We sell toys online to parents of children from three years old. We need a walking toy robot with a dart launcher. It should look like a white armoured figure, walk by itself on hard floors, light up, play sounds and fire one soft-tipped dart. The child should be able to pose its arms and head.

Returns come from parcels that arrive broken and from legs held or bent in play, so whatever gets pushed should give way before it breaks. Parents fit ordinary AA cells, behind a cover that a child can't open by hand. The toy must meet EN 71-1 and must not fire pencils or nails. It will sell at about €20, which sets the cost below.

| Item | Target or limit |
|---|---|
| Volume | 200,000 a year |
| Cost ex works, without cells | €5.00 |
| Height | 220 mm, ± 5 mm |
| Width and depth, arms lowered, dart loaded | at most 210 × 125 mm |
| Mass with cells | at most 400 g |
| Walking speed, hard floor | at least 40 mm/s |
| Supply | AA cells, 4.5 V; 1.6 W on average |
| Dart | at least 57 mm long, at most 0.08 J |
| Pull on either arm, or on the dart's tip | 90 N |
| Head | 110 N pressed down; 0.34 N m twist |
| Push on a foot | 20 N sideways, 50 N fore and aft |
| Thumb on the trigger, or pushing the dart home | 50 N |
| Drop in its mailing box | 0.8 m |

# The design

**What the brief asks of the legs**

Four AA cells would give 6 V, so 4.5 V means three in series. At the 400 g limit the robot weighs 3.9 N. The harder load is a child's hand: 50 N on a foot is over twelve times that weight. €5 has to cover motor, sound, lights and some sixty mouldings, so each extra motor must earn its place.

**How it walks**

| Option | For | Against |
|---|---|---|
| Lifted, balanced steps | looks most alive | the body must shift sideways over each foot in turn; that needs another driven axis |
| Driven wheels in the feet | simple | it glides instead of walking; wires must pass hip and ankle |
| One motor per leg | simple linkages | a second motor and reducer; the legs drift out of step |
| **One motor, opposed cranks, one-way rollers** | both feet stay down; no balance or control | it shuffles; some of each stroke is lost in the ratchets |

The last option wins on cost and stability. One crankshaft swings both legs. The advancing foot rolls, and the other locks and pushes.

Each leg hangs on a lever and a follower link, 9 mm apart on two steel rods. They form a parallelogram, so the sole stays level. The crank pin runs at 2.8 mm radius in a slot 20 mm above the hip, which gives asin(2.8/20) = 8° each way.

**Speed and torque**

- A size 130 motor turns at 7,500 rpm under load. The reduction is 30/8 × (30/10)³ = 101, so the crank turns at 74 rpm.
- The foot's stroke is 2 × 77.5 × 2.8/20 = 21.7 mm, less about 3.8 mm for play and ratchet. Two strokes per turn give 2 × 17.9 × 1.24 = 44 mm/s.
- If the advancing foot drags with 0.4 of the full weight, that is 1.6 N. Both legs feel it: 2 × 1.6 × 77.5 × 2.8/20 = 35 mN m.
- The motor gives 0.7 mN m × 101 × 0.65 = 46 mN m.

A sprung face clutch on the output gear is set for about 75 mN m, so a held leg strips no teeth.

**Feet that only go forward**

Each foot has two rollers 40.5 mm apart with 12 mm rubber tyres. A 12-tooth ratchet is moulded on each roller, and a pawl lies on it by its own weight, which saves four springs. One tooth is π × 12/12 = 3.1 mm of travel at the floor, the most that a roller can slip back.

**Where the cells go**

Cells in the feet would lower the centre of mass, but their wires would have to cross moving ankles and hips. I stack three cells across the back in a pack 59 mm wide. No wire then enters an arm or leg. The price is weight behind the ankles, so each sole has a heel skid 0.4 mm above the floor.

The gearbox is a closed unit in the middle of the torso. It carries motor, gears, hip rods and the chest LED, and can be run before it goes in.

**Arms and head that give way**

Shoulders and neck turn on flanged pegs, each with a 10 × 1.5 mm O-ring squeezed by 23 %. Friction is about 150 mN m. A 40 g arm with its whole mass at the muzzle, 80 mm out, needs 31 mN m. In a parcel the joints turn under a push. Detents would hold as well, but would click and wear. The elbow's bend is fixed, which saves two joints.

Most shells are 1.2 to 1.3 mm thick, and 2.5 to 2.8 mm where arm or head loads bend them.

**A launcher meant to accept only its own dart**

The dart pushes back a plunger until a sprung catch snaps into a groove in front of the dart's collar. The plunger's own nose is a 26° cone that wedges the catch aside, so a thin pencil, or a nail put in point first, pushes the plunger back without latching it. But the spring throws it out when let go, and a nail's head under 6.1 mm latches like the collar. The plunger needs a lock that only the dart frees; it isn't in the model yet.

The spring's rate is 79,000 × 0.4⁴/(8 × 3.5³ × 20) = 0.29 N/mm. Over the 16 mm stroke its compression falls from 18.7 to 2.7 mm, which releases 0.05 J.

The TPE cup is moulded over a barb and through an eye in the shaft. About 9 mm² of polypropylene remains beside the eye: 90/9 = 10 MPa.

**Materials and processes**

At 200,000 a year moulds pay for themselves quickly, and wire parts can be headed instead of turned.

| Pieces | Material | Process, and what it asks |
|---|---|---|
| Shells, links, feet, launcher tube, catch | ABS | injection moulding; even walls, draft, thin ribs |
| Gearbox, levers | nylon with 30 % glass (PA6-GF30) | injection moulding; gated so that the glass lies along the levers |
| Gears, clutch plate, cranks, rollers, pawls, plunger | acetal | injection moulding; parted at a face, so that no gear tooth has a seam |
| Visor, chest lens | smoked PS | injection moulding; gated on hidden flanges |
| Dart shaft and cup | PP, TPE | moulding and overmoulding |
| Tyres | natural rubber | cut from extruded tube, stretched on |
| Gear shafts, ankle pins, axles | C10C steel | cold heading |
| Hip rods, crankshaft | 23MnB4 steel | cold heading, then hardening |
| Springs; cell contacts | spring steel | coiled; stamped and nickel-plated |

Feet and soles are the same left and right, and one compound gear serves three times. Both save moulds.

**Bought parts and wiring**

Motor, 27 mm speaker, slide switch, two LEDs, O-rings, connectors and screws are bought. Twenty-eight screws share one size, 2.3 × 8 mm. The switch cuts all power. The board is to have a diode against reversed cells and a 1 A resettable fuse; its circuit is still to be drawn.

Five pairs end in plugs on the board's front. Only the two LED plugs are alike, and their pins match, so a swap does no harm. The visor's pair runs up the hollow neck, which turns 30° each way.

**Assembly and service**

1. Fill and close the gearbox, press on the cranks and hang the legs.
2. Close the arms and head.
3. Fit contacts, speaker, switch and board in the torso back.
4. Lay in gearbox and head, push in the plugs, lay in the arms and screw on the chest.
5. Fit cells and door, then load the dart.

The door has two hooks and one captive screw. Five screws from behind open the torso.

**Check against the brief**

"Estimate" below is the load at which ABS reaches 21 MPa, half its yield. Pieces that fall short by it need more section or a stronger material before release.

| Target | Verdict |
|---|---|
| 200,000 a year | the processes suit it; cavities and cycle times to be worked out |
| €5.00 | not costed; one motor, shared mouldings and headed pins serve it, but quotes must settle it |
| Height | met: 220 mm |
| 210 × 125 mm | met: about 184 × 110 mm |
| 400 g | met: adding up the pieces gives about 370 g |
| 40 mm/s | met by calculation on fresh cells: 44 mm/s; missed as they run down, at 1.25 V each: 44 × 3.75/4.5 = 37 mm/s; a longer crank throw must make this up, then be tested |
| 4.5 V, 1.6 W | voltage met; average power to be tested, since full sound while walking draws 0.4 A, or 1.8 W; sound must pause for a third of the time: 1.8 − 0.63/3 = 1.6 W |
| Lights, sound | placed and wired; to be tested once the board has its circuit |
| Dart | met: 61 mm, 0.05 J; refusal of pencils and nails missed without the lock, and to be tested with it |
| 90 N on an arm | to be tested; estimate 80 N, in the upper arm |
| 90 N on the dart's tip | shaft met in a straight pull: 13 MPa at the 3 mm groove near its tail, against a yield of about 30 MPa; loaded, the catch pulls some 1.8 mm off the axis and can add 90 × 1.8/2.65 = 61 MPa, so groove or catch must change; the cup's hold, and the catch's on a loaded dart, to be tested |
| 110 N on the head | to be tested; estimate 83 N, in a follower link |
| 0.34 N m twist | to be tested; 31 N on the neck's stop at 11 mm radius |
| 20 N sideways on a foot | to be tested; one rod alone would see 20 × 98/6.28 = 310 MPa |
| 50 N fore and aft | to be tested; the sums below leave the steel under its yield, the crankshaft only with the help of the cranks round its ends |
| 50 N by thumb | to be tested; the launcher tube's stop is estimated at 25 MPa |
| 0.8 m drop | to be tested |
| Cover over the cells | met: held by a screw |
| EN 71-1, other clauses | to be tested |

The push fore and aft is hardest at the end of the crank's stroke, where the clutch can't slip. There, and sideways, the leg doesn't give way as the brief asks: this stays open until a sprung part is added or the buyer accepts strength instead. The lever turns 50 N into 50 × 77.5/20 = 194 N at the crank and 244 N at the hip, acting 15 mm outside the case. A push at floor level also tips the foot, which puts 50 × 20.5/9 = 114 N along the lever, 22.7 mm outside the case. Three sizes and materials follow from this:

- **Hip rods of 4 mm.** A 3 mm rod would see √((244 × 15)² + (114 × 22.7)²)/2.65 = 1,690 MPa. Against a yield of about 940 MPa it would hold some 28 N. At 4 mm the stress is 710 MPa.
- **Gearbox and levers of glass-filled nylon.** In ABS the crank's bearing would reach 21 MPa at 29 N, so 36 MPa at 50 N. The levers see 194 × 14/(4 × 11.8²/6) = 29 MPa above the hip. The nylon breaks at about 110 MPa once it has taken up moisture, and half of that is 55 MPa.
- **Crank bearings that stand 4 mm out of the case.** In a plain wall the 3 mm crankshaft would be loaded 13 mm outside its bearing and see 194 × 13/2.65 = 950 MPa. Now the moment at the bearing's outer end is 194 × 9 = 1,750 N mm. There the shaft is already a hexagon of 2.5 mm, which alone would see 1,750/1.63 = 1,070 MPa and stay bent. The crank's acetal round it is about half as stiff as the steel and takes a third of the moment, which leaves some 710 MPa. The test must show that the hexagon stays straight. The bearing takes 194 × 37/28 = 256 N, some 4.7 mm outside the middle of the wall. Two ribs lead this moment of 1,200 N mm to the front and back of the case; about 450 N mm acts where they leave the bearing, which gives 450/14 = 32 MPa.

The test should watch two other pieces at 50 N: the ABS links, which see 114 × 3.4/24.5 + 114/21 = 21 MPa at their bend, and the acetal crank pins, with 194 × 2.5/12 = 40 MPa against a yield of about 65 MPa.

Two smaller doubts remain: acetal cranks running directly in nylon whose glass may wear them, and gear shafts held by only 0.02 mm of press. Both need a life test.

design.py (build123d, millimetres) builds the pieces and their assembly, and ends with product, the parts list, where each made piece names the folder of its shop programs. Its other words: bodies: what moves as one, the first standing still; joins: how the copies of a body hold; joints: a tree, each at 0 in the pose drawn; flexible: thin and springy; stops: copies that meet at the end of a range; loops: pins that close a linkage; couples: gears, screws, belts and cables; followers: pushed along until they touch; rolls: how it runs on the floor; springs: their two ends; cables: drawn only; order: each copy with the way it comes from, and how far; show: about six seconds of the product at work; along: threaded on before the wire is fixed; yearly: how many are made in a year; spec: the ratings, loads, sizes and flows of such a product; drives: what moves each axis; tools: tool points with their payload. Part 1 of 3:

FILE: design.py
import math
from bisect import bisect
from functools import cache
from itertools import accumulate

from build123d import *

# The robot faces -y, and its own left is +x. Shells are drawn for the left side and mirrored for the right.

ON, ARC = "on a curve", "on an arc"
FRONT, BACK = -1, 1
INNER, OUTER = -1, 1
LOWER, UPPER = -1, 1
LEFT, RIGHT = 1, -1

# Mouldings
wall = 1.3
stout_wall = 2.8  # where a pull on an arm or a press on the head bends a shell
inner_wall = 1.2  # cups and flanges
cover_wall = 1.2  # the legs' shells, the soles and the battery door
rib_wall = 0.95  # ribs and the tubes of screw wells, at their tips: as thin as fills, so that they leave the least mark on the glossy skin
deep_rib = 1.1  # in the torso
lead = 0.35  # lead-in of shafts and bores
rib_draft = 0.6
shut_draft = 3  # where steel passes through a wall and shuts on steel
corner_r, root_r, crossing_r = 0.7, 0.3, 0.25  # inside corners: between walls, at the roots of ribs and bosses, and where a rib crosses a rounded corner
shortest_run = 13  # of a corner that is rounded
fit = 0.1  # a side, between pieces that stay put
play = 0.25  # between pieces that move
press = 0.04  # on the diameter
glue_gap = 0.08  # on the diameter of a cemented peg
line_wide, line_deep = 0.7, 0.3  # panel lines

# Tapping screws 2.3 mm and their bosses
screw_d, screw_long, pilot_d, screw_hole = 2.3, 8, 1.8, 2.6
short_d, short_long, short_pilot_d, short_hole = 2, 6, 1.55, 2.2  # for the board and the switch's lugs
boss_d, spigot_d, spigot_high = 4.6, 3.8, 1.0
well_d, screw_seat = 5.2, 2.6

# Friction pivots of neck and shoulders, for an O-ring 10 x 1.5
ring_bore, ring_cord = 10, 1.5
peg_d, peg_bore, peg_flange_d, peg_flange = 12.3, 7.4, 16, 1.5
ring_groove_d = 10.3  # squeezes the ring by 23 %, and by 12 % at the least: 150 mN m, and never under 55
bearing_d, bearing_long, collar_half = 12.6, 3.9, 11

# Torso: height, half width, depth in front and behind, fullness in front and behind
torso_rows = [(84, 22, 20.5, 19, 2.4, 3), (96, 27.5, 21, 20.5, 2.4, 3), (108, 31.5, 21, 21, 2.4, 3), (121, 32, 20.5, 21, 2.25, 3), (133, 34, 21.5, 21, 2.25, 3), (147, 35.5, 23, 21, 2.4, 3), (157, 35, 22.5, 21, 2.5, 3), (179, 32.5, 20.5, 20, 2.4, 3)]
shoulder_z, socket_x, socket_r = 163, 37, 20
neck_z, neck_range, neck_lug_r, neck_lug_wide = 179.2, 30, 11, 3
crotch_half = 10.7
leg_opening = [(11.8, 78), (12.3, 91), (13, 95.4, ON), (15, 98.5, ON), (20.3, 101.5), (26.2, 106.3, ON), (29.6, 110.4), (40, 111.4), (40, 78)]  # at the seam
torso_screws = [((0, 88.7), 0), ((15, 108.7), -8), ((-15, 108.7), -8), ((21.5, 169.5), 0), ((-21.5, 169.5), 0)]  # x and z, and the y at which well meets boss
well_mouth = (1.8, 11)  # half width and y: the lowest well is opened where it would run out of the crotch in a feather edge
collar_r, collar_z = 15, 177.4
belt_z = (113, 118, 121.3)
flank_panel = [(17, 121.8), (18, 127, ON), (24.5, 132, ON), (33, 140.5), (42, 141), (42, 121.8)]
flank_stud, flank_ribs = (32.3, 128), [(33.6, 133.5), (34, 136), (34.4, 138.5)]
shield = [(0, 86.5), (6.5, 87.3), (9, 90.5, ON), (10.3, 95), (11.5, 111.5), (19, 112), (19, 114), (0, 114)]
shield_middle = [(0, 89), (3.5, 89.5), (5, 92), (6.3, 109.5), (0, 109.5)]
buckle, buckle_y = [(0, 108.8), (3.8, 109.6, ON), (5.4, 113, ON), (6.2, 119.8), (0, 119.8)], -23.6
arrow = [(0, 103.2), (4.4, 107.3), (-4.4, 107.3)]
badge, badge_seat, badge_peg = [(0, 111, ON), (2.3, 112.8, ON), (3.9, 116.3, ON), (2.8, 117.7, ON), (0, 117.9, ON)], -23, (0, 115)
vent, vent_seat, vent_peg = [(0, 91.3), (2, 91.3), (2.7, 101.2), (0, 101.2)], -21.9, (0, 98)
insert_thick, insert_peg_d, insert_peg_long = 1.4, 2.2, 3.4
trim_half = [(0, 133), (2.6, 133), (7.5, 136.5, ON), (11, 141, ON), (12.2, 147, ON), (11.4, 152.5, ON), (12.2, 156.5, ON), (19.3, 164.3, ON), (23.5, 172, ON), (26, 184), (16, 184), (14.3, 177.5, ON), (11.4, 172.5, ON), (6, 168.3, ON), (0, 166.9, ON)]
trim_thick, stake_d, stake_head = 1.3, 2, (3.4, 0.9)
bead_wide, bead_high, bead_top = 1.6, 0.8, 164  # the raised border round the trim
stakes = [(0, 135, -18.8), (17, 167, -13.6), (-17, 167, -13.6)]  # x, z and the seat's y
lens_z, lens_d, lens_flange_d, lens_seat, lens_top = 147, 14.6, 16.4, -21.2, -26
gate_flat = 0.5  # on the lens's flange: it keeps the gate off the wall of the seat

# Backpack and battery bay for three IEC LR6 cells
pack_half, pack_z, pack_y, pack_chamfer = 29.5, (112.5, 176.5), 32.5, (7.5, 6)
cell_d, cell_long, cell_pitch = 14.3, 50.3, 15
bay_half, bay_z, bay_floor, bay_draft, hook_room = 27, 141.3, 17, 1, 1.2
bay_top, bay_bottom = bay_z + 1.5 * cell_pitch + hook_room, bay_z - 1.5 * cell_pitch
cell_y, saddle_x, saddle_high = bay_floor + 7.5, 21, 5
door_screw_long, door_screw_neck, door_screw_head, door_boss = 8.5, (1.7, 3.4), 4, 0.5
retainer = (1.8, 3.4, 0.25)  # a washer on the screw's neck keeps it in the door
door_screw, hook_x, hook_wide, hook_reach = (0, 116), 14.5, 6, 1.6
strip, contact_wide, contact_high, tongue_wide, tongue_long, tongue_root, tongue_bend_r = 0.2, 11, 14.9, 4.5, 7.8, 13.4, 1
tang_wide, tang_long, tang_barb, tongue_slit, contact_corner, strip_k = 3, 5, 0.3, 0.6, 0.8, 0.45
tongue_press = 0.9  # at each end of a cell, so that the shortest LR6 of 49.2 is still pressed by 0.3
speaker_d, speaker_at, speaker_rim, speaker_magnet = 27, (0, 15.5, 168.6), 2.2, (13, 2)
rail_foot_x = 9.2  # the speaker's rails reach a wall's thickness past the slots of the door's hooks
grille_x, grille_z, grille_wide = (-9, -6, -3, 0, 3, 6, 9), (171.8, 174.4), 1.5
switch_z, switch_y, switch_holes, switch_travel, switch_knob = 102, 13.3, 15, 3, 3  # slide switch with lugs
board_size, board_at, board_holes = (18, 36, 1), (20.8, 10, 147), [(0, 14.5), (0, -14.5)]
minus_fork, switch_fork, fork_slot = (-6, 120), (17, 121), 1  # they keep the wires off the cranks
# Keyed sockets, JST PH, JST ZH and Molex PicoBlade; only the two LEDs share a kind, and their pins match: poles, pitch, the body's length, width and height, its middle beside the pins, and the height with the plug
connectors = {"Supply": (2, 2, (5.9, 4.5, 6), -0.55, 8), "Motor": (3, 2, (7.9, 4.5, 6), -0.55, 8), "Sound": (2, 1.5, (4.5, 3.5, 4.5), -0.45, 5.6), "Signal": (2, 1.25, (4.25, 3.2, 4.2), 0.45, 5.7)}
sockets = {"supply": ("Supply", (-6, -9)), "motor": ("Motor", (-6, 9)), "speaker": ("Sound", (4.9, 14.5)), "head": ("Signal", (-6.15, 14.5)), "chest": ("Signal", (3.6, -10.6))}  # pin 1 on the board
chest_led_y = -17.2  # its flange, in a holder on the gearbox
led_d, led_flange_d, sleeve_long = 3, 3.8, 8

# Head: height, half width, depth in front and behind
helmet_rows = [(179.5, 19.3, 19.5, 20.5), (191, 20.1, 21, 21.7), (197, 20.4, 21.3, 22), (219.3, 20.2, 20.3, 21.5)]
visor_half = [(0, 183.3), (6, 183.6, ON), (12.7, 185), (14, 188.5), (17.2, 193.3), (16.2, 197.8), (0, 197.8)]
visor_pegs, visor_peg_d, visor_back = [(8, 201.3), (-8, 201.3)], 2, -8
brow_z, crest_half, crest_z = (198, 205), 5.5, 207
chin = [(0, 179.8), (4.2, 179.8), (2.9, 184.6), (0, 184.6)]
ear_z, ear_x, ear_size = 200, 22.6, (7, 9)
ear_notches, crown_line_x, nape_lines = (-4, -2, 0, 2, 4), 11.3, (200, 203)
helmet_screw, head_led = (0, 209), (0, 191, -4)

# Shoulder: each ring's centre x and z, tilt, half height, depth in front and behind
shoulder_rings = [(36.4, 163, 0, 19.3, 19.3, 19.3), (40, 163.6, 2, 23.6, 23.5, 22), (45.5, 164, 8, 25.4, 25.5, 22.8), (50.3, 163.6, 15, 24.4, 24.5, 22), (53.6, 163, 21, 21.8, 22, 20.6)]
shoulder_face_tilt, cuff_r, cuff_high = 21, 20.2, 6
shoulder_screws = [(42.2, 146.8), (46.5, 181.3)]
pad_outline = [(43, 156.8, ON), (46.3, 160.5, ON), (50.3, 170.3, ON), (52.8, 179.6, ON), (51.5, 185.2, ON), (46.6, 187.3, ON), (41.5, 185.2, ON), (39.3, 179, ON), (39.3, 168.5, ON), (40.3, 160, ON)]
pad_pegs, pad_peg_d, pad_back = [(45.3, 173), (43.4, 163)], 2.2, -12
pad_studs = [(46.2, 180, 4.6), (45, 171.5, 4.2), (43.5, 163.5, 3)]

# Arm: it lies in a plane through the ball that leans out, and the elbow's bend is fixed
ball_at, ball_r, ball_flat = (52.3, 0, 163), 13.5, 8
arm_lean, elbow_at, elbow_angle, forearm_roll = 24, (29.8, -9), 37, 42
arm_r, arm_long = (7.6, 8.3), 27
elbow_r, elbow_neck_r, elbow_flange_r, key_r = 15, 12, 13.7, 1.3
right_arm_drop = 5
forearm_long, end_dish, disc_s, disc_r = 47.5, 3, 18.4, 6.2
launcher_profile = [(0, 15.3), (8, 17.6, ON), (18, 18.5, ON), (29, 17.7, ON), (35.5, 16.5), (37.5, 14.8), (46.5, 13.9), (47.5, 13.2)]
forearm_profile = [(0, 15), (8, 16.8, ON), (18, 17.4, ON), (30, 16.4, ON), (39, 14.6), (40, 15.9, ON), (43, 16.7, ON), (46, 15.8, ON), (47, 14)]
forearm_screws = {LEFT: [(35, 10), (10, -10)], RIGHT: [(35, -10), (35, 10), (10, 10)]}
forearm_line = [(3, 0), (27.5, 0), (30, -1.6), (37.5, -1.6)]  # along the top of the left one
hood_cheeks = [(29, 9.2), (35, 9.7), (43, 8.4), (45, 6)]
wrist_r, wrist_flange_r, wrist_flange = 8, 10.5, 2
fist_seam = [(47.15, 11), (51.5, 12.6), (61, 12.3), (63.6, 10.6)]  # the corners of its upper half
fist_levels = {
    OUTER: [(5.5, [(47.3, 9.9), (51.5, 11.9), (60.6, 11.7), (63.1, 10)]), (9, [(47.8, 6.8), (51.5, 9.6), (56.5, 9.6), (58.2, 8.6)]), (11.4, [(48.3, 3.6), (50.3, 6), (52, 6), (53.3, 5)])],
    INNER: [(5.5, [(47.3, 9.6), (51.5, 11.9), (60.7, 11.9), (63.3, 10.3)]), (8.7, [(47.8, 6.4), (51.5, 10), (59.8, 10.6), (61.9, 9.3)]), (10.6, [(48.3, 3.6), (51.5, 7), (57.5, 8.4), (59.2, 7.4)])],
}
fist_wall, finger_z, finger_deep, knuckle_s, fist_pin = 1.8, (-5.8, 0, 5.8), 0.9, (56, 60.2), (55, 0)

# Launcher, along the right forearm from the elbow
muzzle_r, muzzle_neck_r, muzzle_s, muzzle_face, muzzle_boss_r = 13, 10.8, 55, 57.5, 9.6
muzzle_holes, muzzle_hole_d, muzzle_hole_r = 8, 2.4, 6.9
barrel_d, barrel_bore = 9.3, 6.7
catch_s, catch_thick, catch_half, catch_z, catch_travel = 26.6, 3.4, 5.8, (-6.5, 8), 2
button_half, button_long, button_z, hood_z, stud_s, stud_y = 2.6, 6.4, 24.6, 22, 21, 7.2
catch_spring = dict(wire=0.3, outer=3.4, active_coils=9, free_length=12, fitted_length=8.5)
stroke, plunger_d, plunger_bore, plunger_flange = 16, 6, 4.2, (8.2, 1.4)
tube_s, tube_bore, holding_slot = (5.6, 25), 8.5, 2
stop_half, gusset_s, gusset_slope = 2.8, 3.3, ((5, 5), (13, 17.5))  # the tube's stop: half width, and the back and the sloping edge of its two gussets
nose_long, nose_r = 4, 0.9  # the plunger's cone
dart_d, dart_head_s = 5, 71.5
dart_collar_d, dart_groove_d, dart_tail = 5.8, 3, 2.4  # the catch grips the collar by 1.3, and by 0.95 if the dart lies off centre
dart_barb, dart_eye = [(0, 2.25), (0.7, 1.85), (2.6, 1.85), (2.8, 2.2), (6, 2.2), (6.6, 1.5)], (3.4, 5.2, 0.7)  # the cup runs through the eye: from, to and half width
cup_d, cup_long, cup_stem_d, cup_stem_long = 16, 13.5, 5.8, 8.5
tail_s = catch_s - dart_tail
spring_seat_s = tail_s - nose_long - 0.6
launch_spring = dict(wire=0.4, outer=3.9, active_coils=20, free_length=31.5, fitted_length=spring_seat_s - tube_s[0] - inner_wall)

# Leg: height, front, back, inner and outer side
leg_rows = [(4, -16, 28.8, 13, 52.4), (24, -16, 28.8, 13, 52.4), (31, -15.5, 27.8, 13.3, 52), (38, -15, 25, 13.8, 50.3), (46, -16, 18, 14.6, 47), (52, -18.5, 12, 15, 44.8), (58, -23, 10, 15, 45), (66, -23.5, 8.5, 14.5, 44.5), (80, -21.2, 9.3, 13.2, 43.3), (108.1, -16.7, 11, 12.8, 41.3)]
seam_at, seam_lean = (26.3, 103), 5
hip, knee, ankle = (1, 98), (1, 64), (5, 20.5)  # y and z of the axes
knee_x, knee_r, knee_gap = (12, 47), 10.3, (61.6, 64.2)
ankle_x, ankle_r = (9.5, 56), 12.5
spoke_wide, spoke_high = 2.6, 0.4  # four on each disc of knee and ankle
knee_spur, knee_spur_half = [(1, 57), (10, 58), (12.4, 71), (11.4, 73.5), (1, 75.5)], 11.5
shin_hem = [(-30, 35.5), (-14, 35), (-10.5, 31, ON), (-7, 22.5), (17, 22), (40, 24), (40, -2), (-30, -2)]
shin_lines = [(45.5, 48.5), (37, 40)]  # height at the front and at the back
thigh_pad = [(-5, 73.5), (0, 75.5, ON), (2, 80), (2, 97), (0, 101.5, ON), (-4, 103), (-8, 101.5, ON), (-10, 97), (-12, 80), (-10, 75.5, ON)]
thigh_pad_x = (47, 41.8)  # its face at the lower and upper end
thigh_ring, thigh_bars = ((-5, 80), 7, 4), (-4, (92, 96))  # centre and diameters; middle and heights
shin_screw, lever_peg, lever_peg_d = (-9.7, 43), (1, 84), 3

# Leg linkage
link_gap, rod_d, pin_d, hub_d, hip_hub_d = 9, 4, 2.5, 6, 7  # a push of 50 N on a foot would bend hip rods of 3 mm
lever_x, link_x = (21, 25), (30.8, 33.8)
link_half, link_bends = 2.7, [(-5.8, 62, 2.8), (-2, 48, 3.5), (-2, 38, 3.5)]  # half width at the hubs; y, z and half width at each bend
lever_half, lever_web, knee_ring_d = 4.3, 1.8, 11.2  # below the hip the lever is a channel
flange_x, flange_thick, flange_z = (17.6, 30.2), 1.3, (74, 87, 104)  # its flanges reach in and out; the inner ones grow between the first two heights, and all end at the third
tongue = [(lever_half, 99), (5.7, 102.5), (7, 113), (7, 121)]  # half width and z of the part above the hip
crank_rise, crank_r, crank_pin_d = 20, 2.8, 5
rod_long, rod_collar, rod_point, pin_head = 66, (5.6, 1.5), 0.3, (4, 0.8)  # diameter and height of the rod's collar and of the pin's head

# Foot: height, half width, toe and heel
foot_x, foot_seam, sole_z = 32.7, 6, 1
toe_seam = [(-25, foot_seam), (-37, 7.3, ARC), (-50, 11.6)]  # the seam rises to the toe
foot_rows = [(3, 24.9, -45.7, 30.3), (7, 24.7, -45.35, 29.9), (11, 24.2, -44.8, 29.2), (16.5, 22.6, -42.3, 27.6), (21, 19.7, -37.5, 23.5), (24.7, 15.7, -31, 12), (27.3, 10.8, -25.5, 1), (28.8, 4.5, -19.5, -8)]
sole_rows = [(sole_z, 23, -37.5, 28.4), (2.5, 24.1, -41.3, 29.4), (5, 24.7, -44, 29.9), (8, 24.85, -45.1, 30.1), (12, 25, -45.5, 30.3)]
toe_fullness, heel_fullness, band_deep = 2.9, 3.2, 0.5
band = [(-32.5, 32), (-29, 23.5, ON), (-23.5, 14.5), (-17, 13.5), (-12, 7.6), (40, 7.6), (40, 32)]  # all that lies behind the toe cap
toe_tab = [(0, -38.5), (5.5, -38.3), (8.5, -27), (0, -27)]
instep = [(-23, 33), (-20.5, 25, ON), (-16, 20), (-9.5, 19), (-3, 12), (-3, 33)]
instep_rows = [(-23, 9, 24), (-17, 12.6, 29.5), (-12, 13.5, 32), (-7.5, 13.7, 32.8)]  # y, half width and height of the hump under the shin
instep_tab, instep_tab_z = (7.2, -22.4, -17.2), 31.8
cheek_half, cheek_y, cheek_z = 14.2, (-10.5, 12), 25
roller_y, tyre_d, tyre_wide, drum_d, tyre_bore = (-24, 16.5), 12, 6, 8, 7.5  # the tyre is cut from tube, and stretched on
ratchet_d, ratchet_wide, ratchet_teeth, ratchet_deep, ratchet_hook = 10.4, 3, 12, 0.9, 3  # the teeth are undercut by the last, so that they draw the pawl in
axle_d, axle_long, pawl_behind, pawl_hub_d, pawl_thick, pawl_lift = 2, 13, 8.8, 3, 2.4, 12  # a tooth lifts the pawl by 6 degrees, and it would fall over at 46
axle_collar = (3, 0.8)
heel_skid, skid_z = (4, 24.5, 29.5), 0.4  # half width, front and back; with the cells behind, it keeps the robot from rocking over backward
sole_screws = [(14, -27), (-12, 20)]

# Gearbox: 8 to 30, then three times 10 to 30, which makes 101 to 1
module, motor_teeth, pinion_teeth, wheel_teeth, tooth_shift, backlash = 0.5, 8, 10, 30, 0.3, 0.09
wheel_wide, output_wide, pinion_wide, lane_step, first_lane, zigzag, motor_way = 2, 2.2, 5, 2.7, 8, 24, 85
box_half, box_wall, shaft_d, shaft_x, hex_flats, hex_long = 10, 1.4, 2, (-8.8, 10.4), 2.5, 6.5
gear_play = 0.1  # on the diameter; with all play taken up, each mesh keeps a contact ratio of 1.05 or more
motor_pinion_long, shaft_long, shaft_grip = 4.3, 19, 3
gate_pocket = (4, 0.6)  # across and deep: in the left half, it leaves 0.9 over the gate in the motor pinion's end
box_outline = [(-13, 93.5), (5.5, 93.5), (5.5, 107), (10.8, 112), (10.8, 140), (13.6, 142.5, ON), (14.2, 146, ON), (12.4, 149.3, ON), (9.9, 151), (9.9, 159.3), (5.8, 164.4), (-10.2, 164.4), (-14.4, 159.3), (-14.4, 151), (-13, 148), (-13, 141.5), (-15.7, 139, ON), (-16.2, 135.5, ON), (-14.8, 132.5, ON), (-13, 131)]
box_seats = {FRONT: [((93, 99), -13), ((151.5, 155.5), -14.4)], BACK: [((93, 98), 5.5), ((152, 158), 9.9)]}  # heights and y of the ribs that take a push on a leg
box_top = max(p[1] for p in box_outline)
box_screws = [(-4.5, 105.3), (-11.9, 136.3), (9.9, 145.4)]
motor_size, motor_nose, motor_tail, motor_shaft = (20, 15, 25), (6, 1.6), (10, 2), 7.5  # size 130
journal_d, crank_x, crank_disc_d, crankshaft_half = 6.6, (8.4, 17.5, 20.5), 11.4, 19
crankshaft_d, crank_bearing = 3, 4  # the bearings stand out of the case by the last, so that a push on a leg bends the shaft less
clutch_x, clutch_d, clutch_thick, clutch_sleeve_d, clutch_ridge = -1.2, 11, 1.1, 4.8, 0.6
shaft_collar = (3.8, 1.2)  # the clutch plate is pressed up to it
clutch_spring = dict(wire=0.6, outer=6.3, active_coils=3, free_length=8.5, fitted_length=crank_x[0] + clutch_x - output_wide)


# ---------------------------------------------------------------- Modelling aids


def slope(degrees):
    return math.tan(math.radians(degrees))


def polar(r, degrees, centre=(0, 0)):
    return centre[0] + r * math.cos(math.radians(degrees)), centre[1] + r * math.sin(math.radians(degrees))


def spot(axes, *values):
    """The point whose coordinates are given in the order of axes, such as "zxy"."""
    return Vector(*(values[axes.index(a)] for a in "xyz"))


def both(half):
    """An outline from its right half, mirrored about its second axis."""
    return half + [(-p[0], *p[1:]) for p in half[::-1] if p[0]]


def outline(points, axes, level, grow=0.0):
    """A closed wire through points (u, v) at a level, moved out by grow. A point marked ON or ARC lies on a curve between corners; the others are corners."""
    flat = [complex(*p[:2]) for p in points]
    turn = math.copysign(1, sum((a.conjugate() * b).imag for a, b in zip(flat, flat[1:] + flat[:1])))
    spots = []
    for a, b, c in zip(flat[-1:] + flat, flat, flat[1:] + flat[:1]):
        one, two = (-1j * turn * d / abs(d) for d in (b - a, c - b))
        b += grow * (one + two) / max(1 + (one.conjugate() * two).real, 0.3)
        spots.append(spot(axes, b.real, b.imag, level))
    corners = [k for k, p in enumerate(points) if len(p) == 2]
    if not corners:
        return Wire([Edge.make_spline(spots, periodic=True)])
    runs = [((spots * 2)[a : b + 1], (points * 2)[a + 1][-1]) for a, b in zip(corners, corners[1:] + [corners[0] + len(spots)])]
    return Wire([Edge.make_line(*run) if len(run) == 2 else Edge.make_three_point_arc(*run) if kind == ARC else Edge.make_spline(run) for run, kind in runs])


def prism(points, axes, start, end, draft=0.0, grow=0.0, edge=0.0):
    """An outline extruded from start to end along the third of axes; it narrows by the draft on the way, and edge chamfers its far end."""
    base = outline(points, axes, start, grow)
    if not draft and not edge:
        return Solid.extrude(Face(base), spot(axes, 0, 0, end - start))
    far = grow - abs(end - start) * slope(draft)
    shoulder = [outline(points, axes, end - math.copysign(edge, end - start), far + edge * slope(draft))] if edge else []
    return Solid.make_loft([base, *shoulder, outline(points, axes, end, far - edge)], ruled=True)


def rect(u0, u1, v0, v1):
    return [(u0, v0), (u1, v0), (u1, v1), (u0, v1)]


def block(x0, x1, y0, y1, z0, z1):
    return prism(rect(x0, x1, y0, y1), "xyz", z0, z1)


def spun(profile, origin, direction):
    """A profile of points (along, radius) revolved about an axis."""
    frame = Plane(origin, z_dir=direction)
    closed = [(profile[0][0], 0)] * bool(profile[0][1]) + list(profile) + [(profile[-1][0], 0)] * bool(profile[-1][1])
    return Solid.revolve(Face(frame.from_local_coords(outline(closed, "zxy", 0))), 360, Axis(origin, direction))


def post(at, axes, start, end, d, draft=0.0):
    """A round post or hole at (u, v) along the third of axes, d across at start; it narrows by the draft on the way."""
    way = spot(axes, 0, 0, math.copysign(1, end - start))
    return spun([(0, d / 2), (abs(end - start), d / 2 - abs(end - start) * slope(draft))], spot(axes, *at, start), way)


def ball(centre, r, pole=(0, 0, 1)):
    return Solid.make_sphere(r, Plane(centre, z_dir=pole))


def section(x, y0, y1, z0, z1, above, below, mid, lean, side, axes):
    """The outline across x: y0 to y1 wide at mid, z0 to z1 high; above and below say how full its halves are (2: an ellipse)."""
    y, half, edges = (y0 + y1) / 2, (y1 - y0) / 2, []
    for way, high, power in ((1, z1 - mid, above), (-1, z0 - mid, below)):
        if way == -side:
            edges.append(Edge.make_line(spot(axes, x, y1, mid), spot(axes, x, y0, mid)))
            continue
        inward = min(lean * abs(high), 0.6 * half)
        turns = [k * math.pi / 400 for k in range(401)]
        rise = [abs(math.sin(t)) ** (2 / power) if 0 < k < 400 else 0 for k, t in enumerate(turns)]
        fine = [complex(y + (half - inward * r) * math.copysign(abs(math.cos(t)) ** (2 / power), math.cos(t)), mid + high * r) for t, r in zip(turns, rise)]
        run = [0, *accumulate(abs(b - a) for a, b in zip(fine, fine[1:]))]
        marks = [(bisect(run, s := run[-1] * k / 12) - 1, s) for k in range(1, 12)]
        points = [fine[0], *(fine[i] + (fine[i + 1] - fine[i]) * (s - run[i]) / (run[i + 1] - run[i]) for i, s in marks), fine[-1]]
        ends = [spot(axes, 0, -inward, end * high).normalized() * (run[-1] / 12) for end in (1, -1)]
        edges.append(Edge.make_spline([spot(axes, x, p.real, p.imag) for p in points], ends, parameters=list(range(13)), scale=False))
    return Wire(edges)


def rounded(row, depth, power, kept):
    """Rows that close an end over depth: power 2 is a dome and 3 a flatter one; kept is the share of the width that stays at the tip."""
    x, y0, y1, z0, z1, above, below, mid = row
    y, rows = (y0 + y1) / 2, []
    for f in (0.12, 0.2, 0.3, 0.4, 0.5, 0.6, 0.7, 0.8, 0.87, 0.93, 0.97, 0.99, 1):
        wide = kept + (1 - kept) * f
        rise = 0.9 * (1 - (1 - f**power) ** (1 / power)) + 0.1 * f
        rows.append((x + depth * (rise - 0.012) / 0.988, y + (y0 - y) * wide, y + (y1 - y) * wide, mid + (z0 - mid) * f, mid + (z1 - mid) * f, above, below, mid))
    return rows


def even(rows, count):
    """Rows at even steps, on curves that pass through the given ones and never overshoot them."""
    steps = [math.hypot(b[0] - a[0], max(abs(v - u) for u, v in zip(a[1:5], b[1:5]))) for a, b in zip(rows, rows[1:])]
    rates = [[(v - u) / h for u, v in zip(a, b)] for a, b, h in zip(rows, rows[1:], steps)]
    slopes = [rates[0], *([2 * p * q / (p + q) if p * q > 0 else 0 for p, q in zip(a, b)] for a, b in zip(rates, rates[1:])), rates[-1]]
    out = []
    for i in range(count):
        s, k = i * sum(steps) / (count - 1), 0
        while k < len(steps) - 1 and s > steps[k]:
            s, k = s - steps[k], k + 1
        t, h = s / steps[k], steps[k]
        out.append([(1 + 2 * t) * (1 - t) ** 2 * a + t * (1 - t) ** 2 * h * p + t * t * (3 - 2 * t) * b + t * t * (t - 1) * h * q for a, b, p, q in zip(rows[k], rows[k + 1], slopes[k], slopes[k + 1])])
    return out


def body(rows, axes, under=0.0, side=0, start=None, end=None, count=22, widest=None):
    """A smooth solid through rows (along, across from and to, up from and to, fullness above and below, widest line), a depth under the skin.
    side 1 or -1 gives the half above or below the widest line, which runs a little past it. start and end are as for rounded(); None leaves that end square.
    widest gives the widest line at each place along, where it leans."""
    for way, how in ((1, start), (-1, end)):
        first, *rest = rows[::way]
        rows = ((rounded(first, way * how[0], *how[1:]) if how else [first]) + rest)[::way]
    rows, wires = even(rows, count), []
    for k, row in enumerate(rows):
        a, b = rows[max(k - 1, 0)], rows[min(k + 1, count - 1)]
        inward = [(b[i] - a[i]) / (b[0] - a[0]) * (1 if i % 2 else -1) for i in range(1, 5)]
        back = math.sin(math.atan(sum(inward) / 4))
        sizes = [row[i] + under * (math.hypot(1, s) - s * back) * (1 if i % 2 else -1) for i, s in enumerate(inward, 1)]
        wires.append(section(row[0] - under * back, *sizes, *row[5:7], (widest(row[0] - under * back) if widest else row[7]) - side * (0.7 + 0.2 * under), slope(1.5) * abs(side), side, axes))
    return Solid.make_loft(wires)


def union(*shapes):
    return Compound(shapes[0].fuse(*shapes[1:]).solids())


def less(shape, *tools):
    return Compound(shape.cut(*tools).solids())


def within(shape, tool):
    return Compound([solid for part in shape.solids() for solid in (part.intersect(tool) or ShapeList()).solids()])


def cut(*tools):
    """Takes tools away from the piece that is being built."""
    add([solid for tool in tools for solid in tool.solids()], mode=Mode.SUBTRACT, clean=False)


def join(*shapes):
    """Adds shapes to the piece that is being built."""
    add([solid for shape in shapes for solid in shape.solids()], clean=False)


def sharp_edges(shape, kind):
    """The INNER or the OUTER corners of a shape."""
    sides = {}
    for face in shape.faces():
        for edge in face.edges():
            sides.setdefault(edge, []).append((face, edge))
    found = []
    for (face, edge), *others in sides.values():
        if others:
            one, two = face.normal_at(edge @ 0.5), others[0][0].normal_at(edge @ 0.5)
            if one.get_angle(two) > 30 and kind * one.cross(two).dot(edge % 0.5) > 0:
                found.append(edge)
    return found


def long_runs(edges):
    """The edges that form runs of some length; the short ones, as round a spigot or in a pilot hole, stay square."""
    runs = []
    for edge in edges:
        ends = set(edge.vertices())
        met = [run for run in runs if any(ends.intersection(other.vertices()) for other in run)]
        runs = [run for run in runs if run not in met] + [sum(met, [edge])]
    return [edge for run in runs if sum(edge.length for edge in run) > shortest_run for edge in run]


def filleted(shape, radius, where, kind=OUTER):
    """The shape with its corners of that kind rounded, where the middle of the edge passes the test."""
    return shape.fillet(radius, long_runs(edge for edge in sharp_edges(shape, kind) if where(edge @ 0.5)))


def round_inside(piece, radius, where):
    """Rounds inside corners of the piece that is being built."""
    add(filleted(piece.part, radius, where, INNER).solids(), mode=Mode.REPLACE, clean=False)


def join_rounded(piece, *features, radius=root_r):
    """Adds ribs and bosses to the piece that is being built, and rounds their roots."""
    solids = [solid for feature in features for solid in feature.solids()]
    boxes = [solid.bounding_box(optimal=False) for solid in solids]
    join(*solids)
    round_inside(piece, radius, lambda at: any(all(a - 0.01 < v < b + 0.01 for a, v, b in zip(box.min, at, box.max)) and solid.distance_to(at) < 0.01 for solid, box in zip(solids, boxes)))


def beyond(axes, side, level=0.0):
    """All that lies across the parting from the half on that side."""
    return prism(rect(-250, 250, -250, 250), axes, level, level - side * 100)


def rib(u0, u1, v0, v1, axes, tip, root):
    """A drafted rib that stands from its root on a wall to its tip."""
    return prism(rect(min(u0, u1), max(u0, u1), min(v0, v1), max(v0, v1)), axes, tip, root, -rib_draft)


def thin(middle, thick=rib_wall):
    """The two faces of a rib."""
    return middle - thick / 2, middle + thick / 2


def lead_in(at, axes, mouth, way, d, size=lead):
    """The chamfer of a bore that runs that way from its mouth."""
    return spun([(-0.1, d / 2 + size + 0.1), (size + 0.1, d / 2 - 0.1)], spot(axes, *at, mouth), spot(axes, 0, 0, way))


def boss(at, axes, tip, side, spigot=True, reach=34, pilot=pilot_d):
    """A screw boss from its tip to the wall on that side; its spigot locates the other half."""
    frame = spot(axes, *at, tip), spot(axes, 0, 0, side)
    nose = [(-spigot_high, spigot_d / 2 - 0.2), (0.2 - spigot_high, spigot_d / 2), (0, spigot_d / 2)] if spigot else []
    return less(spun([*nose, (0, boss_d / 2), (reach, boss_d / 2 + reach * slope(rib_draft))], *frame), spun([(-2, pilot / 2 + 0.04), (reach + 1, pilot / 2 + 0.04 - (reach + 3) * slope(rib_draft))], *frame))


def well_tube(at, axes, tip, side):
    """The tube of a screw well, with the socket for a boss's spigot."""
    return less(post(at, axes, tip, tip + side * 36, well_d + 2 * rib_wall, -rib_draft), post(at, axes, tip - side, tip + side * spigot_high, spigot_d + 2 * fit))


def well(at, axes, tip, side):
    """The room for a screw and its driver."""
    return spun([(spigot_high - 0.3, screw_hole / 2), (screw_seat, screw_hole / 2), (screw_seat, well_d / 2), (40, well_d / 2 + 40 * slope(rib_draft))], spot(axes, *at, tip), spot(axes, 0, 0, side))


def screwed(at, axes, tip, side, seat=screw_seat):
    """The place of a screw that goes in from that side."""
    return Plane(spot(axes, *at, tip + side * seat), z_dir=spot(axes, 0, 0, side)).location


def mirrored(piece, about=Plane.YZ):
    with BuildPart() as other:
        add(piece)
        mirror(about=about, mode=Mode.REPLACE)
    return other.part


# ---------------------------------------------------------------- Torso

ALONG_Y = "xzy"


def flipped(points):
    return [(-p[0], *p[1:]) for p in points]


def peg(origin, direction, root):
    """The hollow flanged peg of a friction pivot, from the bearing's outer face inward; root is how far it reaches back into its shell."""
    middle, end = bearing_long / 2, bearing_long + 0.2
    profile = [(-root, peg_d / 2), (middle - 1, peg_d / 2), (middle - 1, ring_groove_d / 2), (middle + 1, ring_groove_d / 2), (middle + 1, peg_d / 2), (end, peg_d / 2), (end + 0.1, peg_flange_d / 2), (end + peg_flange - 0.2, peg_flange_d / 2), (end + peg_flange, 3)]
    return spun(profile, origin, direction)


def peg_way(origin, direction, root):
    return spun([(-root, peg_bore / 2), (bearing_long + 3, peg_bore / 2)], origin, direction)


pivots = [((0, 0, neck_z), (0, 0, -1)), ((socket_x, 0, shoulder_z), (-1, 0, 0)), ((-socket_x, 0, shoulder_z), (1, 0, 0))]


@cache
def chest_form(under, side):
    return body([(z, -w, w, -front, back, behind, ahead, 0) for z, w, front, back, ahead, behind in torso_rows], "zxy", under, side, start=(7, 2.5, 0.72), end=(15, 2.3, 0.8), count=30)


def bay(grow):
    return prism(rect(-bay_half, bay_half, bay_bottom, bay_top), ALONG_Y, bay_floor - grow, pack_y + 3, -bay_draft, grow)


@cache
def torso_form(under, side):
    """Chest and pelvis with the two shoulder sockets and, behind, the backpack."""
    sockets = [spun([(24, 12.5 - 1.15 * under), (35.6 - 0.3 * under, socket_r - 1.15 * under), (39, socket_r - 0.6 - 1.15 * under)], (0, 0, shoulder_z), (way, 0, 0)) for way in (LEFT, RIGHT)]
    limit = prism(rect(-socket_x, socket_x, 130, 200), ALONG_Y, -side * (0.5 + 0.1 * under), side * 30, rib_draft, -under)
    form = union(chest_form(under, side), *(within(socket, limit) for socket in sockets))
    if side == FRONT:
        return form
    low, high = pack_z
    pack = prism(both([(0, low), (pack_half - 1.5, low), (pack_half, low + 1.5), (pack_half, high - 4), (pack_half - 4, high), (0, high)]), ALONG_Y, -0.3 - 0.1 * under, pack_y - under, 1, -under)
    run, fall = pack_chamfer
    corner = prism([(pack_y - 2 * run, high + fall), (pack_y + run, high - 2 * fall), (pack_y + run, high + fall)], "yzx", -40, 40, grow=under)
    return less(union(form, less(pack, corner)), bay(under))


def bearing_bores():
    return [spun([(-3, bearing_d / 2), (bearing_long + 1, bearing_d / 2)], *pivot) for pivot in pivots]


def leg_openings(side):
    return [prism(points, ALONG_Y, -side * 0.2, side * 25, -shut_draft) for points in (leg_opening, flipped(leg_opening))]


def torso_ribs(side):
    """What both halves have: the pivots' collars, the gearbox's shelf and seats, the crotch's sides, and the guides that keep the levers on the hip rods."""
    r = bearing_d / 2 + wall
    collars = [rib(-r, r, neck_z - bearing_long, neck_z - 0.6, ALONG_Y, 0, side * 30)]
    collars += [rib(way * (socket_x - bearing_long), way * (socket_x - 0.9), shoulder_z - collar_half, shoulder_z + collar_half, ALONG_Y, 0, side * 20) for way in (LEFT, RIGHT)]
    collars += [rib(way * (socket_x - stout_wall), way * (socket_x - 1), shoulder_z - socket_r + wall, shoulder_z + socket_r - wall, ALONG_Y, 0, side * 21) for way in (LEFT, RIGHT)]
    box_bottom = box_outline[0][1]
    ribs = [rib(-crotch_half + 0.5, crotch_half - 0.5, box_bottom - 0.2 - deep_rib, box_bottom - 0.2, ALONG_Y, 0, side * 24)]
    ribs += [rib(way * (crotch_half - deep_rib), way * crotch_half, torso_rows[0][0] + 1, box_bottom - 0.5, ALONG_Y, 0, side * 24) for way in (LEFT, RIGHT)]
    ribs += [rib(*thin(0, deep_rib), *heights, ALONG_Y, face + side * fit, side * 24) for heights, face in box_seats[side]]
    guide = lever_x[1] + 0.3
    ribs += [rib(way * guide, way * (guide + deep_rib), 114, 119.3, ALONG_Y, 0, side * 33) for way in (LEFT, RIGHT)]
    ribs += [rib(way * (guide + 0.4), way * 31.3, *thin(118.6, deep_rib), ALONG_Y, side * 0.4, side * 16.6) for way in (LEFT, RIGHT)]  # tie the guides to the flanks
    return collars + ribs


def at_shelf(at):
    """On the gearbox's shelf, or in the box under it and clear of the screw."""
    x, shelf = abs(at.X), box_outline[0][1] - 0.5
    near = x < crotch_half - 1 and at.Z < shelf + 5.5 if at.Z > shelf else 4 < x < crotch_half - deep_rib + fit
    return near and torso_core(BACK if at.Y > 0 else FRONT).is_inside(at)


def neck_collar(under, side):
    """The low ring under the helmet."""
    r, top = collar_r - under, collar_z - under
    return less(spun([(170 - under, r), (top - 0.8, r), (top, r - 0.9), (top + 0.3, 7)], (0, 0, 0), (0, 0, 1)), beyond(ALONG_Y, side, side * (2 - under)))


def buckle_hollow(under):
    return prism(both(buckle), ALONG_Y, -17, badge_seat + under, 2, 0.4 - under)


def lens_cup():
    return post((0, lens_z), ALONG_Y, lens_seat, -30, lens_flange_d + 2 * fit, -1)


def torso_front_holes():
    """Seats and holes that open to the outside."""
    holes = [lens_cup(), post((0, lens_z), ALONG_Y, -30, lens_seat + 3, led_d + 1.5)]
    holes += [post((x, z), ALONG_Y, -30, y + 1, stake_d + 2 * fit) for x, z, y in stakes]
    for points, seat, at in ((badge, badge_seat, badge_peg), (vent, vent_seat, vent_peg)):
        holes += [prism(both(points), ALONG_Y, seat, -30, grow=fit), post(at, ALONG_Y, -30, seat + 5, insert_peg_d + glue_gap)]
    return holes


@cache
def make_torso_front():
    relief = lambda points, high: within(prism(points, ALONG_Y, 2, -28, 1), chest_form(-high, FRONT))
    with BuildPart() as torso:
        join(torso_form(0, FRONT))
        cut(less(Compound([prism(points, ALONG_Y, 2, -26, -1) for points in (flank_panel, flipped(flank_panel))]), chest_form(0.4, FRONT)))
        join(relief(rect(-40, 40, belt_z[0], belt_z[1] + 1), 0.5))
        join(relief(rect(-40, 40, belt_z[1], belt_z[2]), 1.1))
        join(relief([(x, z, *on) for x, z, *on in both(shield)], 0.9))
        join(relief(both(shield_middle), 1.6))
        join(prism(both(buckle), ALONG_Y, -19.8, buckle_y, 12, 0.6))
        cut(less(prism(arrow, ALONG_Y, -21, -26), chest_form(-1.1, FRONT)))
        border = less(prism(both(trim_half), ALONG_Y, -14, -28, 3, bead_wide + 0.6), prism(both(trim_half), ALONG_Y, -13, -29, -1, 0.15), prism(rect(-40, 40, bead_top, 190), ALONG_Y, -12, -30, -3))
        join(within(border, chest_form(-bead_high, FRONT)), neck_collar(0, FRONT))
        for way in (LEFT, RIGHT):
            join(spun([(-1, 2.9), (4, 2.7), (5.9, 1.9, ON), (6.7, 0)], (way * flank_stud[0], 0, flank_stud[1]), (0, -1, 0)), *(spun([(-1, 1), (4.5, 0.9), (5.3, 0.3)], (way * x, 0, z), (0, -1, 0)) for x, z in flank_ribs))
        cut(torso_form(wall, FRONT))
        cut(neck_collar(wall, FRONT), less(buckle_hollow(wall), post(badge_peg, ALONG_Y, -16, -24, insert_peg_d + 2 * rib_wall, -2)))
        cut(beyond(ALONG_Y, FRONT))
        stop_x = neck_lug_r * math.sin(math.radians(neck_range)) + neck_lug_wide / 2 * math.cos(math.radians(neck_range))
        inside = torso_ribs(FRONT) + [boss(at, ALONG_Y, y, FRONT) for at, y in torso_screws] + [rib(-1.7, 1.7, torso_rows[0][0] + 1, torso_screws[0][0][1] - 1.4, ALONG_Y, 0, -20)]
        inside += [rib(*gusset, ALONG_Y, -13.6, -24) for (x, z), _ in torso_screws[1:3] for gusset in ((x - 6, x + 6, *thin(z, deep_rib)), (*thin(x, deep_rib), z - 5, z + 7))]  # they spread a pull on an arm from the hips' bosses into the wall
        inside += [post((0, lens_z), ALONG_Y, lens_seat + 1.4, -26, lens_flange_d + 2.6, -1), *(post((x, z), ALONG_Y, y, -26, 4.6, -1) for x, z, y in stakes)]
        inside += [rib(way * (stop_x + 0.05), way * (stop_x + 1.7), box_top + 0.2, neck_z, ALONG_Y, -6, -22) for way in (LEFT, RIGHT)]  # they stop the neck, and lead a press on the head into the gearbox
        inside += [rib(way * (box_half + 0.15), way * (box_half + 0.15 + deep_rib), 123, 130, ALONG_Y, -10, -24) for way in (LEFT, RIGHT)]  # gearbox: sideways
        inside += [rib(*thin(0, deep_rib), box_top + 1.6, 170.6, ALONG_Y, speaker_at[1] - speaker_d / 2 - fit, -24)]  # keeps the speaker in
        join(within(Compound(inside), torso_core(FRONT)))
        round_inside(torso, root_r, at_shelf)
        round_inside(torso, root_r, lambda at: 8 < abs(at.X) < 22 and 103 < at.Z < 131 and at.Y < -13.7 and torso_core(FRONT).is_inside(at))  # the hips' bosses and the gearbox's ribs
        cut(*bearing_bores(), *leg_openings(FRONT), *torso_front_holes())
    return torso.part


@cache
def torso_core(side):
    bulges = [neck_collar(wall / 2, side), buckle_hollow(wall / 2)] if side == FRONT else []
    return union(torso_form(wall / 2, side), beyond(ALONG_Y, side, side * 0.3), *bulges)


# Each contact: the end of the bay where it stands, the height of its middle, and the cells that it touches
contacts = [(LEFT, bay_z + cell_pitch, 1), (RIGHT, bay_z + cell_pitch / 2, 2), (LEFT, bay_z - cell_pitch / 2, 2), (RIGHT, bay_z - cell_pitch, 1)]
contact_x = bay_half - 0.04  # each leans with the end wall, which backs it


def hook_slots():
    """They widen toward the bay's floor on the three sides where their steel stands in the bay."""
    ledge, inside = pack_y - wall, bay_floor - wall - 1
    half, lean, rise = hook_wide / 2 + play, (ledge - inside) * slope(shut_draft), (ledge - inside) * slope(rib_draft)
    low, high = bay_top - 0.3 - play, bay_top + hook_reach + play
    return [Solid.make_loft([outline(rect(x - half, x + half, low, high), ALONG_Y, ledge), outline(rect(x - half - lean, x + half + lean, low - lean, high + rise), ALONG_Y, inside)], ruled=True) for x in (hook_x, -hook_x)]


def torso_back_holes():
    holes = [well(at, ALONG_Y, y, BACK) for at, y in torso_screws]
    half, land_y = well_mouth
    holes += [prism(rect(-half, half, torso_rows[0][0] - 1, torso_screws[0][0][1] - 1), ALONG_Y, land_y, 22, -1)]
    holes += [prism(rect(x - grille_wide / 2, x + grille_wide / 2, *grille_z), ALONG_Y, pack_y - 8, pack_y + 2, -shut_draft, -0.15) for x in grille_x]
    holes += [prism(rect(-(switch_knob + switch_travel) / 2, (switch_knob + switch_travel) / 2, switch_z - switch_knob / 2, switch_z + switch_knob / 2), ALONG_Y, 17, 25, grow=play)]
    holes += [post(door_screw, ALONG_Y, pack_y + 1, pack_y - 7.4, pilot_d + 0.08, rib_draft), post(door_screw, ALONG_Y, pack_y - retainer[2] - fit, pack_y + 0.5, retainer[1] + 2 * fit, -1)]
    holes += [block(end * (contact_x + 0.02), end * (contact_x - strip - 0.1), bay_floor - wall - 0.5, bay_floor + 0.5, z - (tang_wide - press) / 2, z + (tang_wide - press) / 2) for end, z, _ in contacts]
    return holes


board_screws = [(board_at[0] + u, board_at[2] + v) for u, v in board_holes]
switch_screws = [(way * switch_holes / 2, switch_z) for way in (LEFT, RIGHT)]

@cache
def make_torso_back():
    floor = bay_floor - wall
    with BuildPart() as torso:
        join(torso_form(0, BACK))
        for high, z0, z1 in ((0.5, belt_z[0], belt_z[1] + 1), (1.1, belt_z[1], belt_z[2])):
            join(less(within(prism(rect(-40, 40, z0, z1), ALONG_Y, -2, 14, 1), chest_form(-high, BACK)), block(-pack_half + 1.2, pack_half - 1.2, -5, 30, 100, 130)))
        cut(torso_form(wall, BACK))
        cut(beyond(ALONG_Y, BACK))
        in_pack = lambda at: at.Y > floor - 0.7 and abs(at.X) < pack_half - 1.2
        at_contacts = lambda at: abs(at.Y - bay_floor) < fit and abs(at.Z - bay_z) < cell_pitch  # they stand in the corners of the bay's end walls
        round_inside(torso, corner_r, lambda at: in_pack(at) and not at_contacts(at))
        round_inside(torso, corner_r, lambda at: abs(abs(at.X) - pack_half + 0.3) < 0.2 and at.Z > belt_z[2] + 4)  # the pack's flanks meet the chest and the sockets
        wells = [well_tube(at, ALONG_Y, y, BACK) for at, y in torso_screws]
        inside = torso_ribs(BACK) + wells[:1] + wells[3:]
        inside += [rib(*thin(x, deep_rib), z + 2.9, z + 9, ALONG_Y, 0.4, 30) for (x, z), _ in torso_screws[3:]]  # tie the upper wells to the wall
        inside += [rib(-2.8, 2.8, torso_screws[0][0][1] + 2.2, box_outline[0][1] - 0.5, ALONG_Y, 0.4, 24)]  # ties the lowest well to the shelf
        free = wells[1:3] + [boss(at, ALONG_Y, board_at[1], BACK, False, 7, short_pilot_d) for at in board_screws] + [boss(at, ALONG_Y, switch_y, BACK, False, 9, short_pilot_d) for at in switch_screws]
        inside += [rib(-2.3, 2.3, pack_z[0] + 1, bay_bottom - 1, ALONG_Y, pack_y - 8.8, pack_y)]  # takes the door screw
        free += [rib(way * (box_half + 0.15), way * (box_half + 0.15 + inner_wall), 121, 129, ALONG_Y, 8, bay_floor) for way in (LEFT, RIGHT)]  # gearbox: sideways
        for near, far in ((way * fork_slot / 2, way * (fork_slot / 2 + 1.4)) for way in (LOWER, UPPER)):  # the gearbox closes the first fork
            inside += [rib(minus_fork[0] - 0.6, minus_fork[0] + 0.6, minus_fork[1] + near, minus_fork[1] + far, ALONG_Y, 11.2, bay_floor)]
            inside += [rib(switch_fork[0] + near, switch_fork[0] + far, switch_fork[1] - 0.6, switch_fork[1] + 0.6, ALONG_Y, 10.4, bay_floor)]
        rim = speaker_d / 2 + fit
        for way in (LEFT, RIGHT):  # the speaker slides in between two rails
            rail = [(way * x, speaker_at[2] + z) for x, z in ((rail_foot_x, -2.6), (rim + 1.3, -2.6), (rim + 1.3, 3.6), (rim - 2.2, 3.6), (rim - 2.2, speaker_rim + 0.3), (rim + 0.2, speaker_rim + 0.3), (rim + 0.2, -0.2), (rail_foot_x, -0.2))]
            inside += [prism(rail, ALONG_Y, floor, pack_y, -rib_draft)]
        inside += [rib(-2, 2, bay_top + 1, speaker_at[2] + 1.6, ALONG_Y, speaker_at[1] + rim, pack_y)]
        join_rounded(torso, within(Compound(free), torso_core(BACK)))
        join(within(Compound(inside), torso_core(BACK)))
        troughs = [post((cell_y, bay_z + k * cell_pitch), "yzx", -30, 30, cell_d + 0.35) for k in (-1, 0, 1)]
        join(*(less(rib(x - 0.55, x + 0.55, bay_bottom - 0.6, bay_top + 0.6, ALONG_Y, bay_floor + saddle_high, bay_floor - 0.5), *troughs) for x in (-saddle_x, saddle_x)))
        cut(*bearing_bores(), *leg_openings(BACK), *hook_slots(), *torso_back_holes())
        in_socket = lambda at: socket_x - bearing_long - 0.4 < abs(at.X) < socket_x - stout_wall + 0.1 and math.hypot(at.Y, at.Z - shoulder_z) < socket_r - 1.8
        round_inside(torso, corner_r / 2, in_socket)
        round_inside(torso, root_r, at_shelf)
    return torso.part


def door_screw_seat():
    head, hole = door_screw_head / 2, screw_hole / 2
    return spun([(-1, head), (0.2, head), (0.2 + head - hole, hole), (4, hole)], (door_screw[0], pack_y + 0.05 + wall + door_boss, door_screw[1]), (0, -1, 0))


def make_battery_door():
    half, y = pack_half - 0.8, pack_y + 0.05
    with BuildPart() as door:
        join(prism(both([(0, pack_z[0] + 0.7), (half - 1.5, pack_z[0] + 0.7), (half, pack_z[0] + 2.2), (half, bay_top - 0.1), (0, bay_top - 0.1)]), ALONG_Y, y, y + cover_wall, 2, edge=0.4))
        for x in (hook_x, -hook_x):
            tip = bay_top + hook_reach
            hook = [(y + 0.3, bay_top - 1.45), (y + 0.3, bay_top - 0.2), (y, bay_top - 0.1), (y - wall - 0.15, bay_top - 0.05), (y - wall - 0.15, tip - 0.4), (y - wall - 0.5, tip), (y - wall - 1.35, tip), (y - wall - 1.35, bay_top - 1.4)]
            join(prism(hook, "yzx", x - hook_wide / 2, x + hook_wide / 2))
        join(*(rib(x - 0.5, x + 0.5, bay_bottom + 4, bay_top - 4, ALONG_Y, cell_y + cell_d / 2 + 0.2, y + 0.3) for x in (-hook_x, hook_x)))  # keep the cells down
        join(post(door_screw, ALONG_Y, y + 1, y + wall + door_boss, 5.4, 3))
        cut(door_screw_seat())
    return door.part


def make_chest_trim(staked=True):
    head_d, head_high = stake_head
    with BuildPart() as trim:
        join(within(prism(both(trim_half), ALONG_Y, -0.4, -28, 1, 0.35), chest_form(-fit - trim_thick, FRONT)))
        cut(chest_form(-fit, FRONT))
        for x, z, y in stakes:
            tip = y if staked else y + head_high * (head_d / stake_d) ** 2
            join(within(post((x, z), ALONG_Y, tip, -28, stake_d - 0.02 * (tip - y), -rib_draft), trim_core()))
            if staked:
                join(post((x, z), ALONG_Y, y, y + head_high, head_d))
        cut(lens_window())
    return trim.part


@cache
def trim_core():
    return union(chest_form(-fit - trim_thick / 2, FRONT), beyond(ALONG_Y, FRONT, -0.7))


def lens_window():
    return post((0, lens_z), ALONG_Y, -20, -30, lens_d + fit, -4)


def make_chest_lens():
    high, r = lens_seat - lens_top, lens_d / 2
    dome = lambda across, rise: (across**2 + rise**2) / (2 * rise)
    with BuildPart() as lens:
        with BuildSketch(Plane.XZ):
            with BuildLine():
                Polyline((r - 1.1, 1.9), (r - 1, 0), (lens_flange_d / 2, 0), (lens_flange_d / 2, 1.1), (r, 1.1), (r - 0.05, 2.9))
                RadiusArc((r - 0.05, 2.9), (0, high), -dome(r - 0.05, high - 2.9))
                Line((0, high), (0, high - 1.2))
                RadiusArc((0, high - 1.2), (r - 1.1, 1.9), dome(r - 1.1, high - 3.1))
            make_face()
        revolve(axis=Axis.Z)
        cut(beyond(ALONG_X, LEFT, gate_flat - lens_flange_d / 2))
    return lens.part


def pelvis_insert(points, seat, at, ribs=()):
    with BuildPart() as insert:
        join(prism(both(points), ALONG_Y, seat, seat - insert_thick, 3, edge=0.4))
        join(spun([(-0.5, insert_peg_d / 2), (insert_peg_long - 0.4, insert_peg_d / 2), (insert_peg_long, insert_peg_d / 2 - 0.3)], (at[0], seat, at[1]), (0, 1, 0)))
        if ribs:
            cut(*(block(-4, 4, seat - 3, seat - insert_thick + 0.45, z - 0.4, z + 0.4) for z in ribs))
    return insert.part


def make_buckle_insert():
    return pelvis_insert(badge, badge_seat, badge_peg)


def make_ribbed_insert():
    return pelvis_insert(vent, vent_seat, vent_peg, (94, 96.4, 98.8))


# ---------------------------------------------------------------- Head


@cache
def helmet_form(under, side):
    return body([(z, -w, w, -front, back, 2.15, 2.1, 0) for z, w, front, back in helmet_rows], "zxy", under, side, start=(9, 2.7, 0), end=(19, 2.05, 0))


@cache
def helmet_core(side):
    return union(helmet_form(wall / 2, side), beyond(ALONG_Y, side, side * 0.3))


def neck_way():
    return peg_way(*pivots[0], 4)


def visor_window(grow):
    return less(prism(both(visor_half), ALONG_Y, visor_back + 1, -26, rib_draft, 0.1 + grow), prism(both(chin), ALONG_Y, visor_back + 2, -27, -rib_draft, -grow))


def ear_form(high, side):
    deep, tall = (size + high for size in ear_size)
    return body([(16, ear_z - tall, ear_z + tall, -deep, deep, 2.2, 2.2, 0), (ear_x + high, ear_z - tall + 0.8, ear_z + tall - 0.8, 0.6 - deep, deep - 0.6, 2.2, 2.2, 0)], "xzy", 0, side, end=(3, 2.6, 0), count=12)


def helmet_half(side):
    """Crest, brow band, ears and neck, which both halves share."""
    relief = lambda points, high: within(prism(points, ALONG_Y, -2 * side, side * 26, 1.5), helmet_form(-high, side))
    ear = ear_form(0, side)
    level = helmet_rows[0][0] + stout_wall
    floor = prism(both([(0, neck_z - 5), (23, neck_z - 5), (23, level + 12), (12, level), (0, level)]), ALONG_Y, -2 * side, side * 24, -rib_draft) if side == FRONT else rib(-22, 22, neck_z - 5, level, ALONG_Y, -2, 24)
    jambs = [rib(way * (helmet_rows[1][1] - stout_wall + 0.2), way * 23, neck_z, 215, ALONG_Y, 2, -24) for way in (LEFT, RIGHT) if side == FRONT]  # beside the window
    with BuildPart() as helmet:
        join(helmet_form(0, side))
        join(relief(rect(-crest_half, crest_half, crest_z, 225), 0.9))
        join(relief(rect(-26, 26, brow_z[0] - 0.5, brow_z[1] + 0.7), 0.8) if side == FRONT else relief(rect(-26, 26, brow_z[0] + 0.5, brow_z[1] - 0.5), 0.5))
        join(ear, ear.mirror(Plane.YZ))
        join(peg(*pivots[0], wall + 0.2))
        cut(less(helmet_form(wall, side), floor, *jambs))
        cut(beyond(ALONG_Y, side), neck_way())
    return helmet.part


@cache
def make_helmet_front():
    with BuildPart() as helmet:
        join(helmet_half(FRONT))
        join(less(within(prism(both(chin), ALONG_Y, -4.1, -24, rib_draft), helmet_form(-1.2, FRONT)), helmet_form(wall / 2, FRONT)))
        cut(less(Compound([block(-2.2, 2.2, -24, -10, z, z + line_wide) for z in (181, 182.7)]), helmet_form(-0.7, FRONT)))
        cut(less(Compound([prism(rect(x - line_wide / 2, x + line_wide / 2, brow_z[1] + 2.5, 222), ALONG_Y, -2.5, -24, -rib_draft) for x in (-crown_line_x, crown_line_x)]), helmet_form(line_deep, FRONT)))
        notches = less(Compound([prism(rect(ear_x - 1.8, ear_x + 2, ear_z + z - 0.45, ear_z + z + 0.45), ALONG_Y, -2.6, -9, -1) for z in ear_notches]), ear_form(-0.6, FRONT))
        cut(notches, notches.mirror(Plane.YZ))  # they rib the ears' front rims
        flange_z = neck_z - bearing_long - 0.3
        join(prism(both([(0, -neck_lug_r), (neck_lug_wide / 2, -neck_lug_r), (neck_lug_wide, -7), (0, -7)]), ALONG_Z, flange_z - 1.2, flange_z - 0.05))  # meets the neck's stops
        pegs = [spun([(-2.4, visor_peg_d / 2 - 0.3), (-2, visor_peg_d / 2), (0, visor_peg_d / 2), (0, 1.6), (16, 1.8)], (x, visor_back - inner_wall, z), (0, -1, 0)) for x, z in visor_pegs]
        join(within(Compound([boss(helmet_screw, ALONG_Y, 0, FRONT), *pegs]), helmet_core(FRONT)))
        cut(visor_window(0))
    return helmet.part


@cache
def make_helmet_back():
    x, z, y = head_led
    holder = less(post((x, z), ALONG_Y, y, 24, led_flange_d + 2 * rib_wall, -rib_draft), post((x, z), ALONG_Y, y - 1, y + 2, led_flange_d + glue_gap), post((x, z), ALONG_Y, y, 25, 3.3, rib_draft), block(x - 1.1, x + 1.1, y - 1, y + 9, z - 5, z))
    with BuildPart() as helmet:
        join(helmet_half(BACK))
        cut(less(Compound([prism(rect(-26, 26, z - line_wide / 2, z + line_wide / 2), ALONG_Y, 9.5, 25, -rib_draft) for z in nape_lines]), helmet_form(0.2, BACK)))
        keepers = [rib(*thin(x), z - 2.5, z + 2.5, ALONG_Y, visor_back + 0.05, 24) for x in (-4.5, 4.5) for _, z in visor_pegs[:1]]
        join(within(Compound([well_tube(helmet_screw, ALONG_Y, 0, BACK), holder, *keepers]), helmet_core(BACK)))
        cut(well(helmet_screw, ALONG_Y, 0, BACK))
    return helmet.part
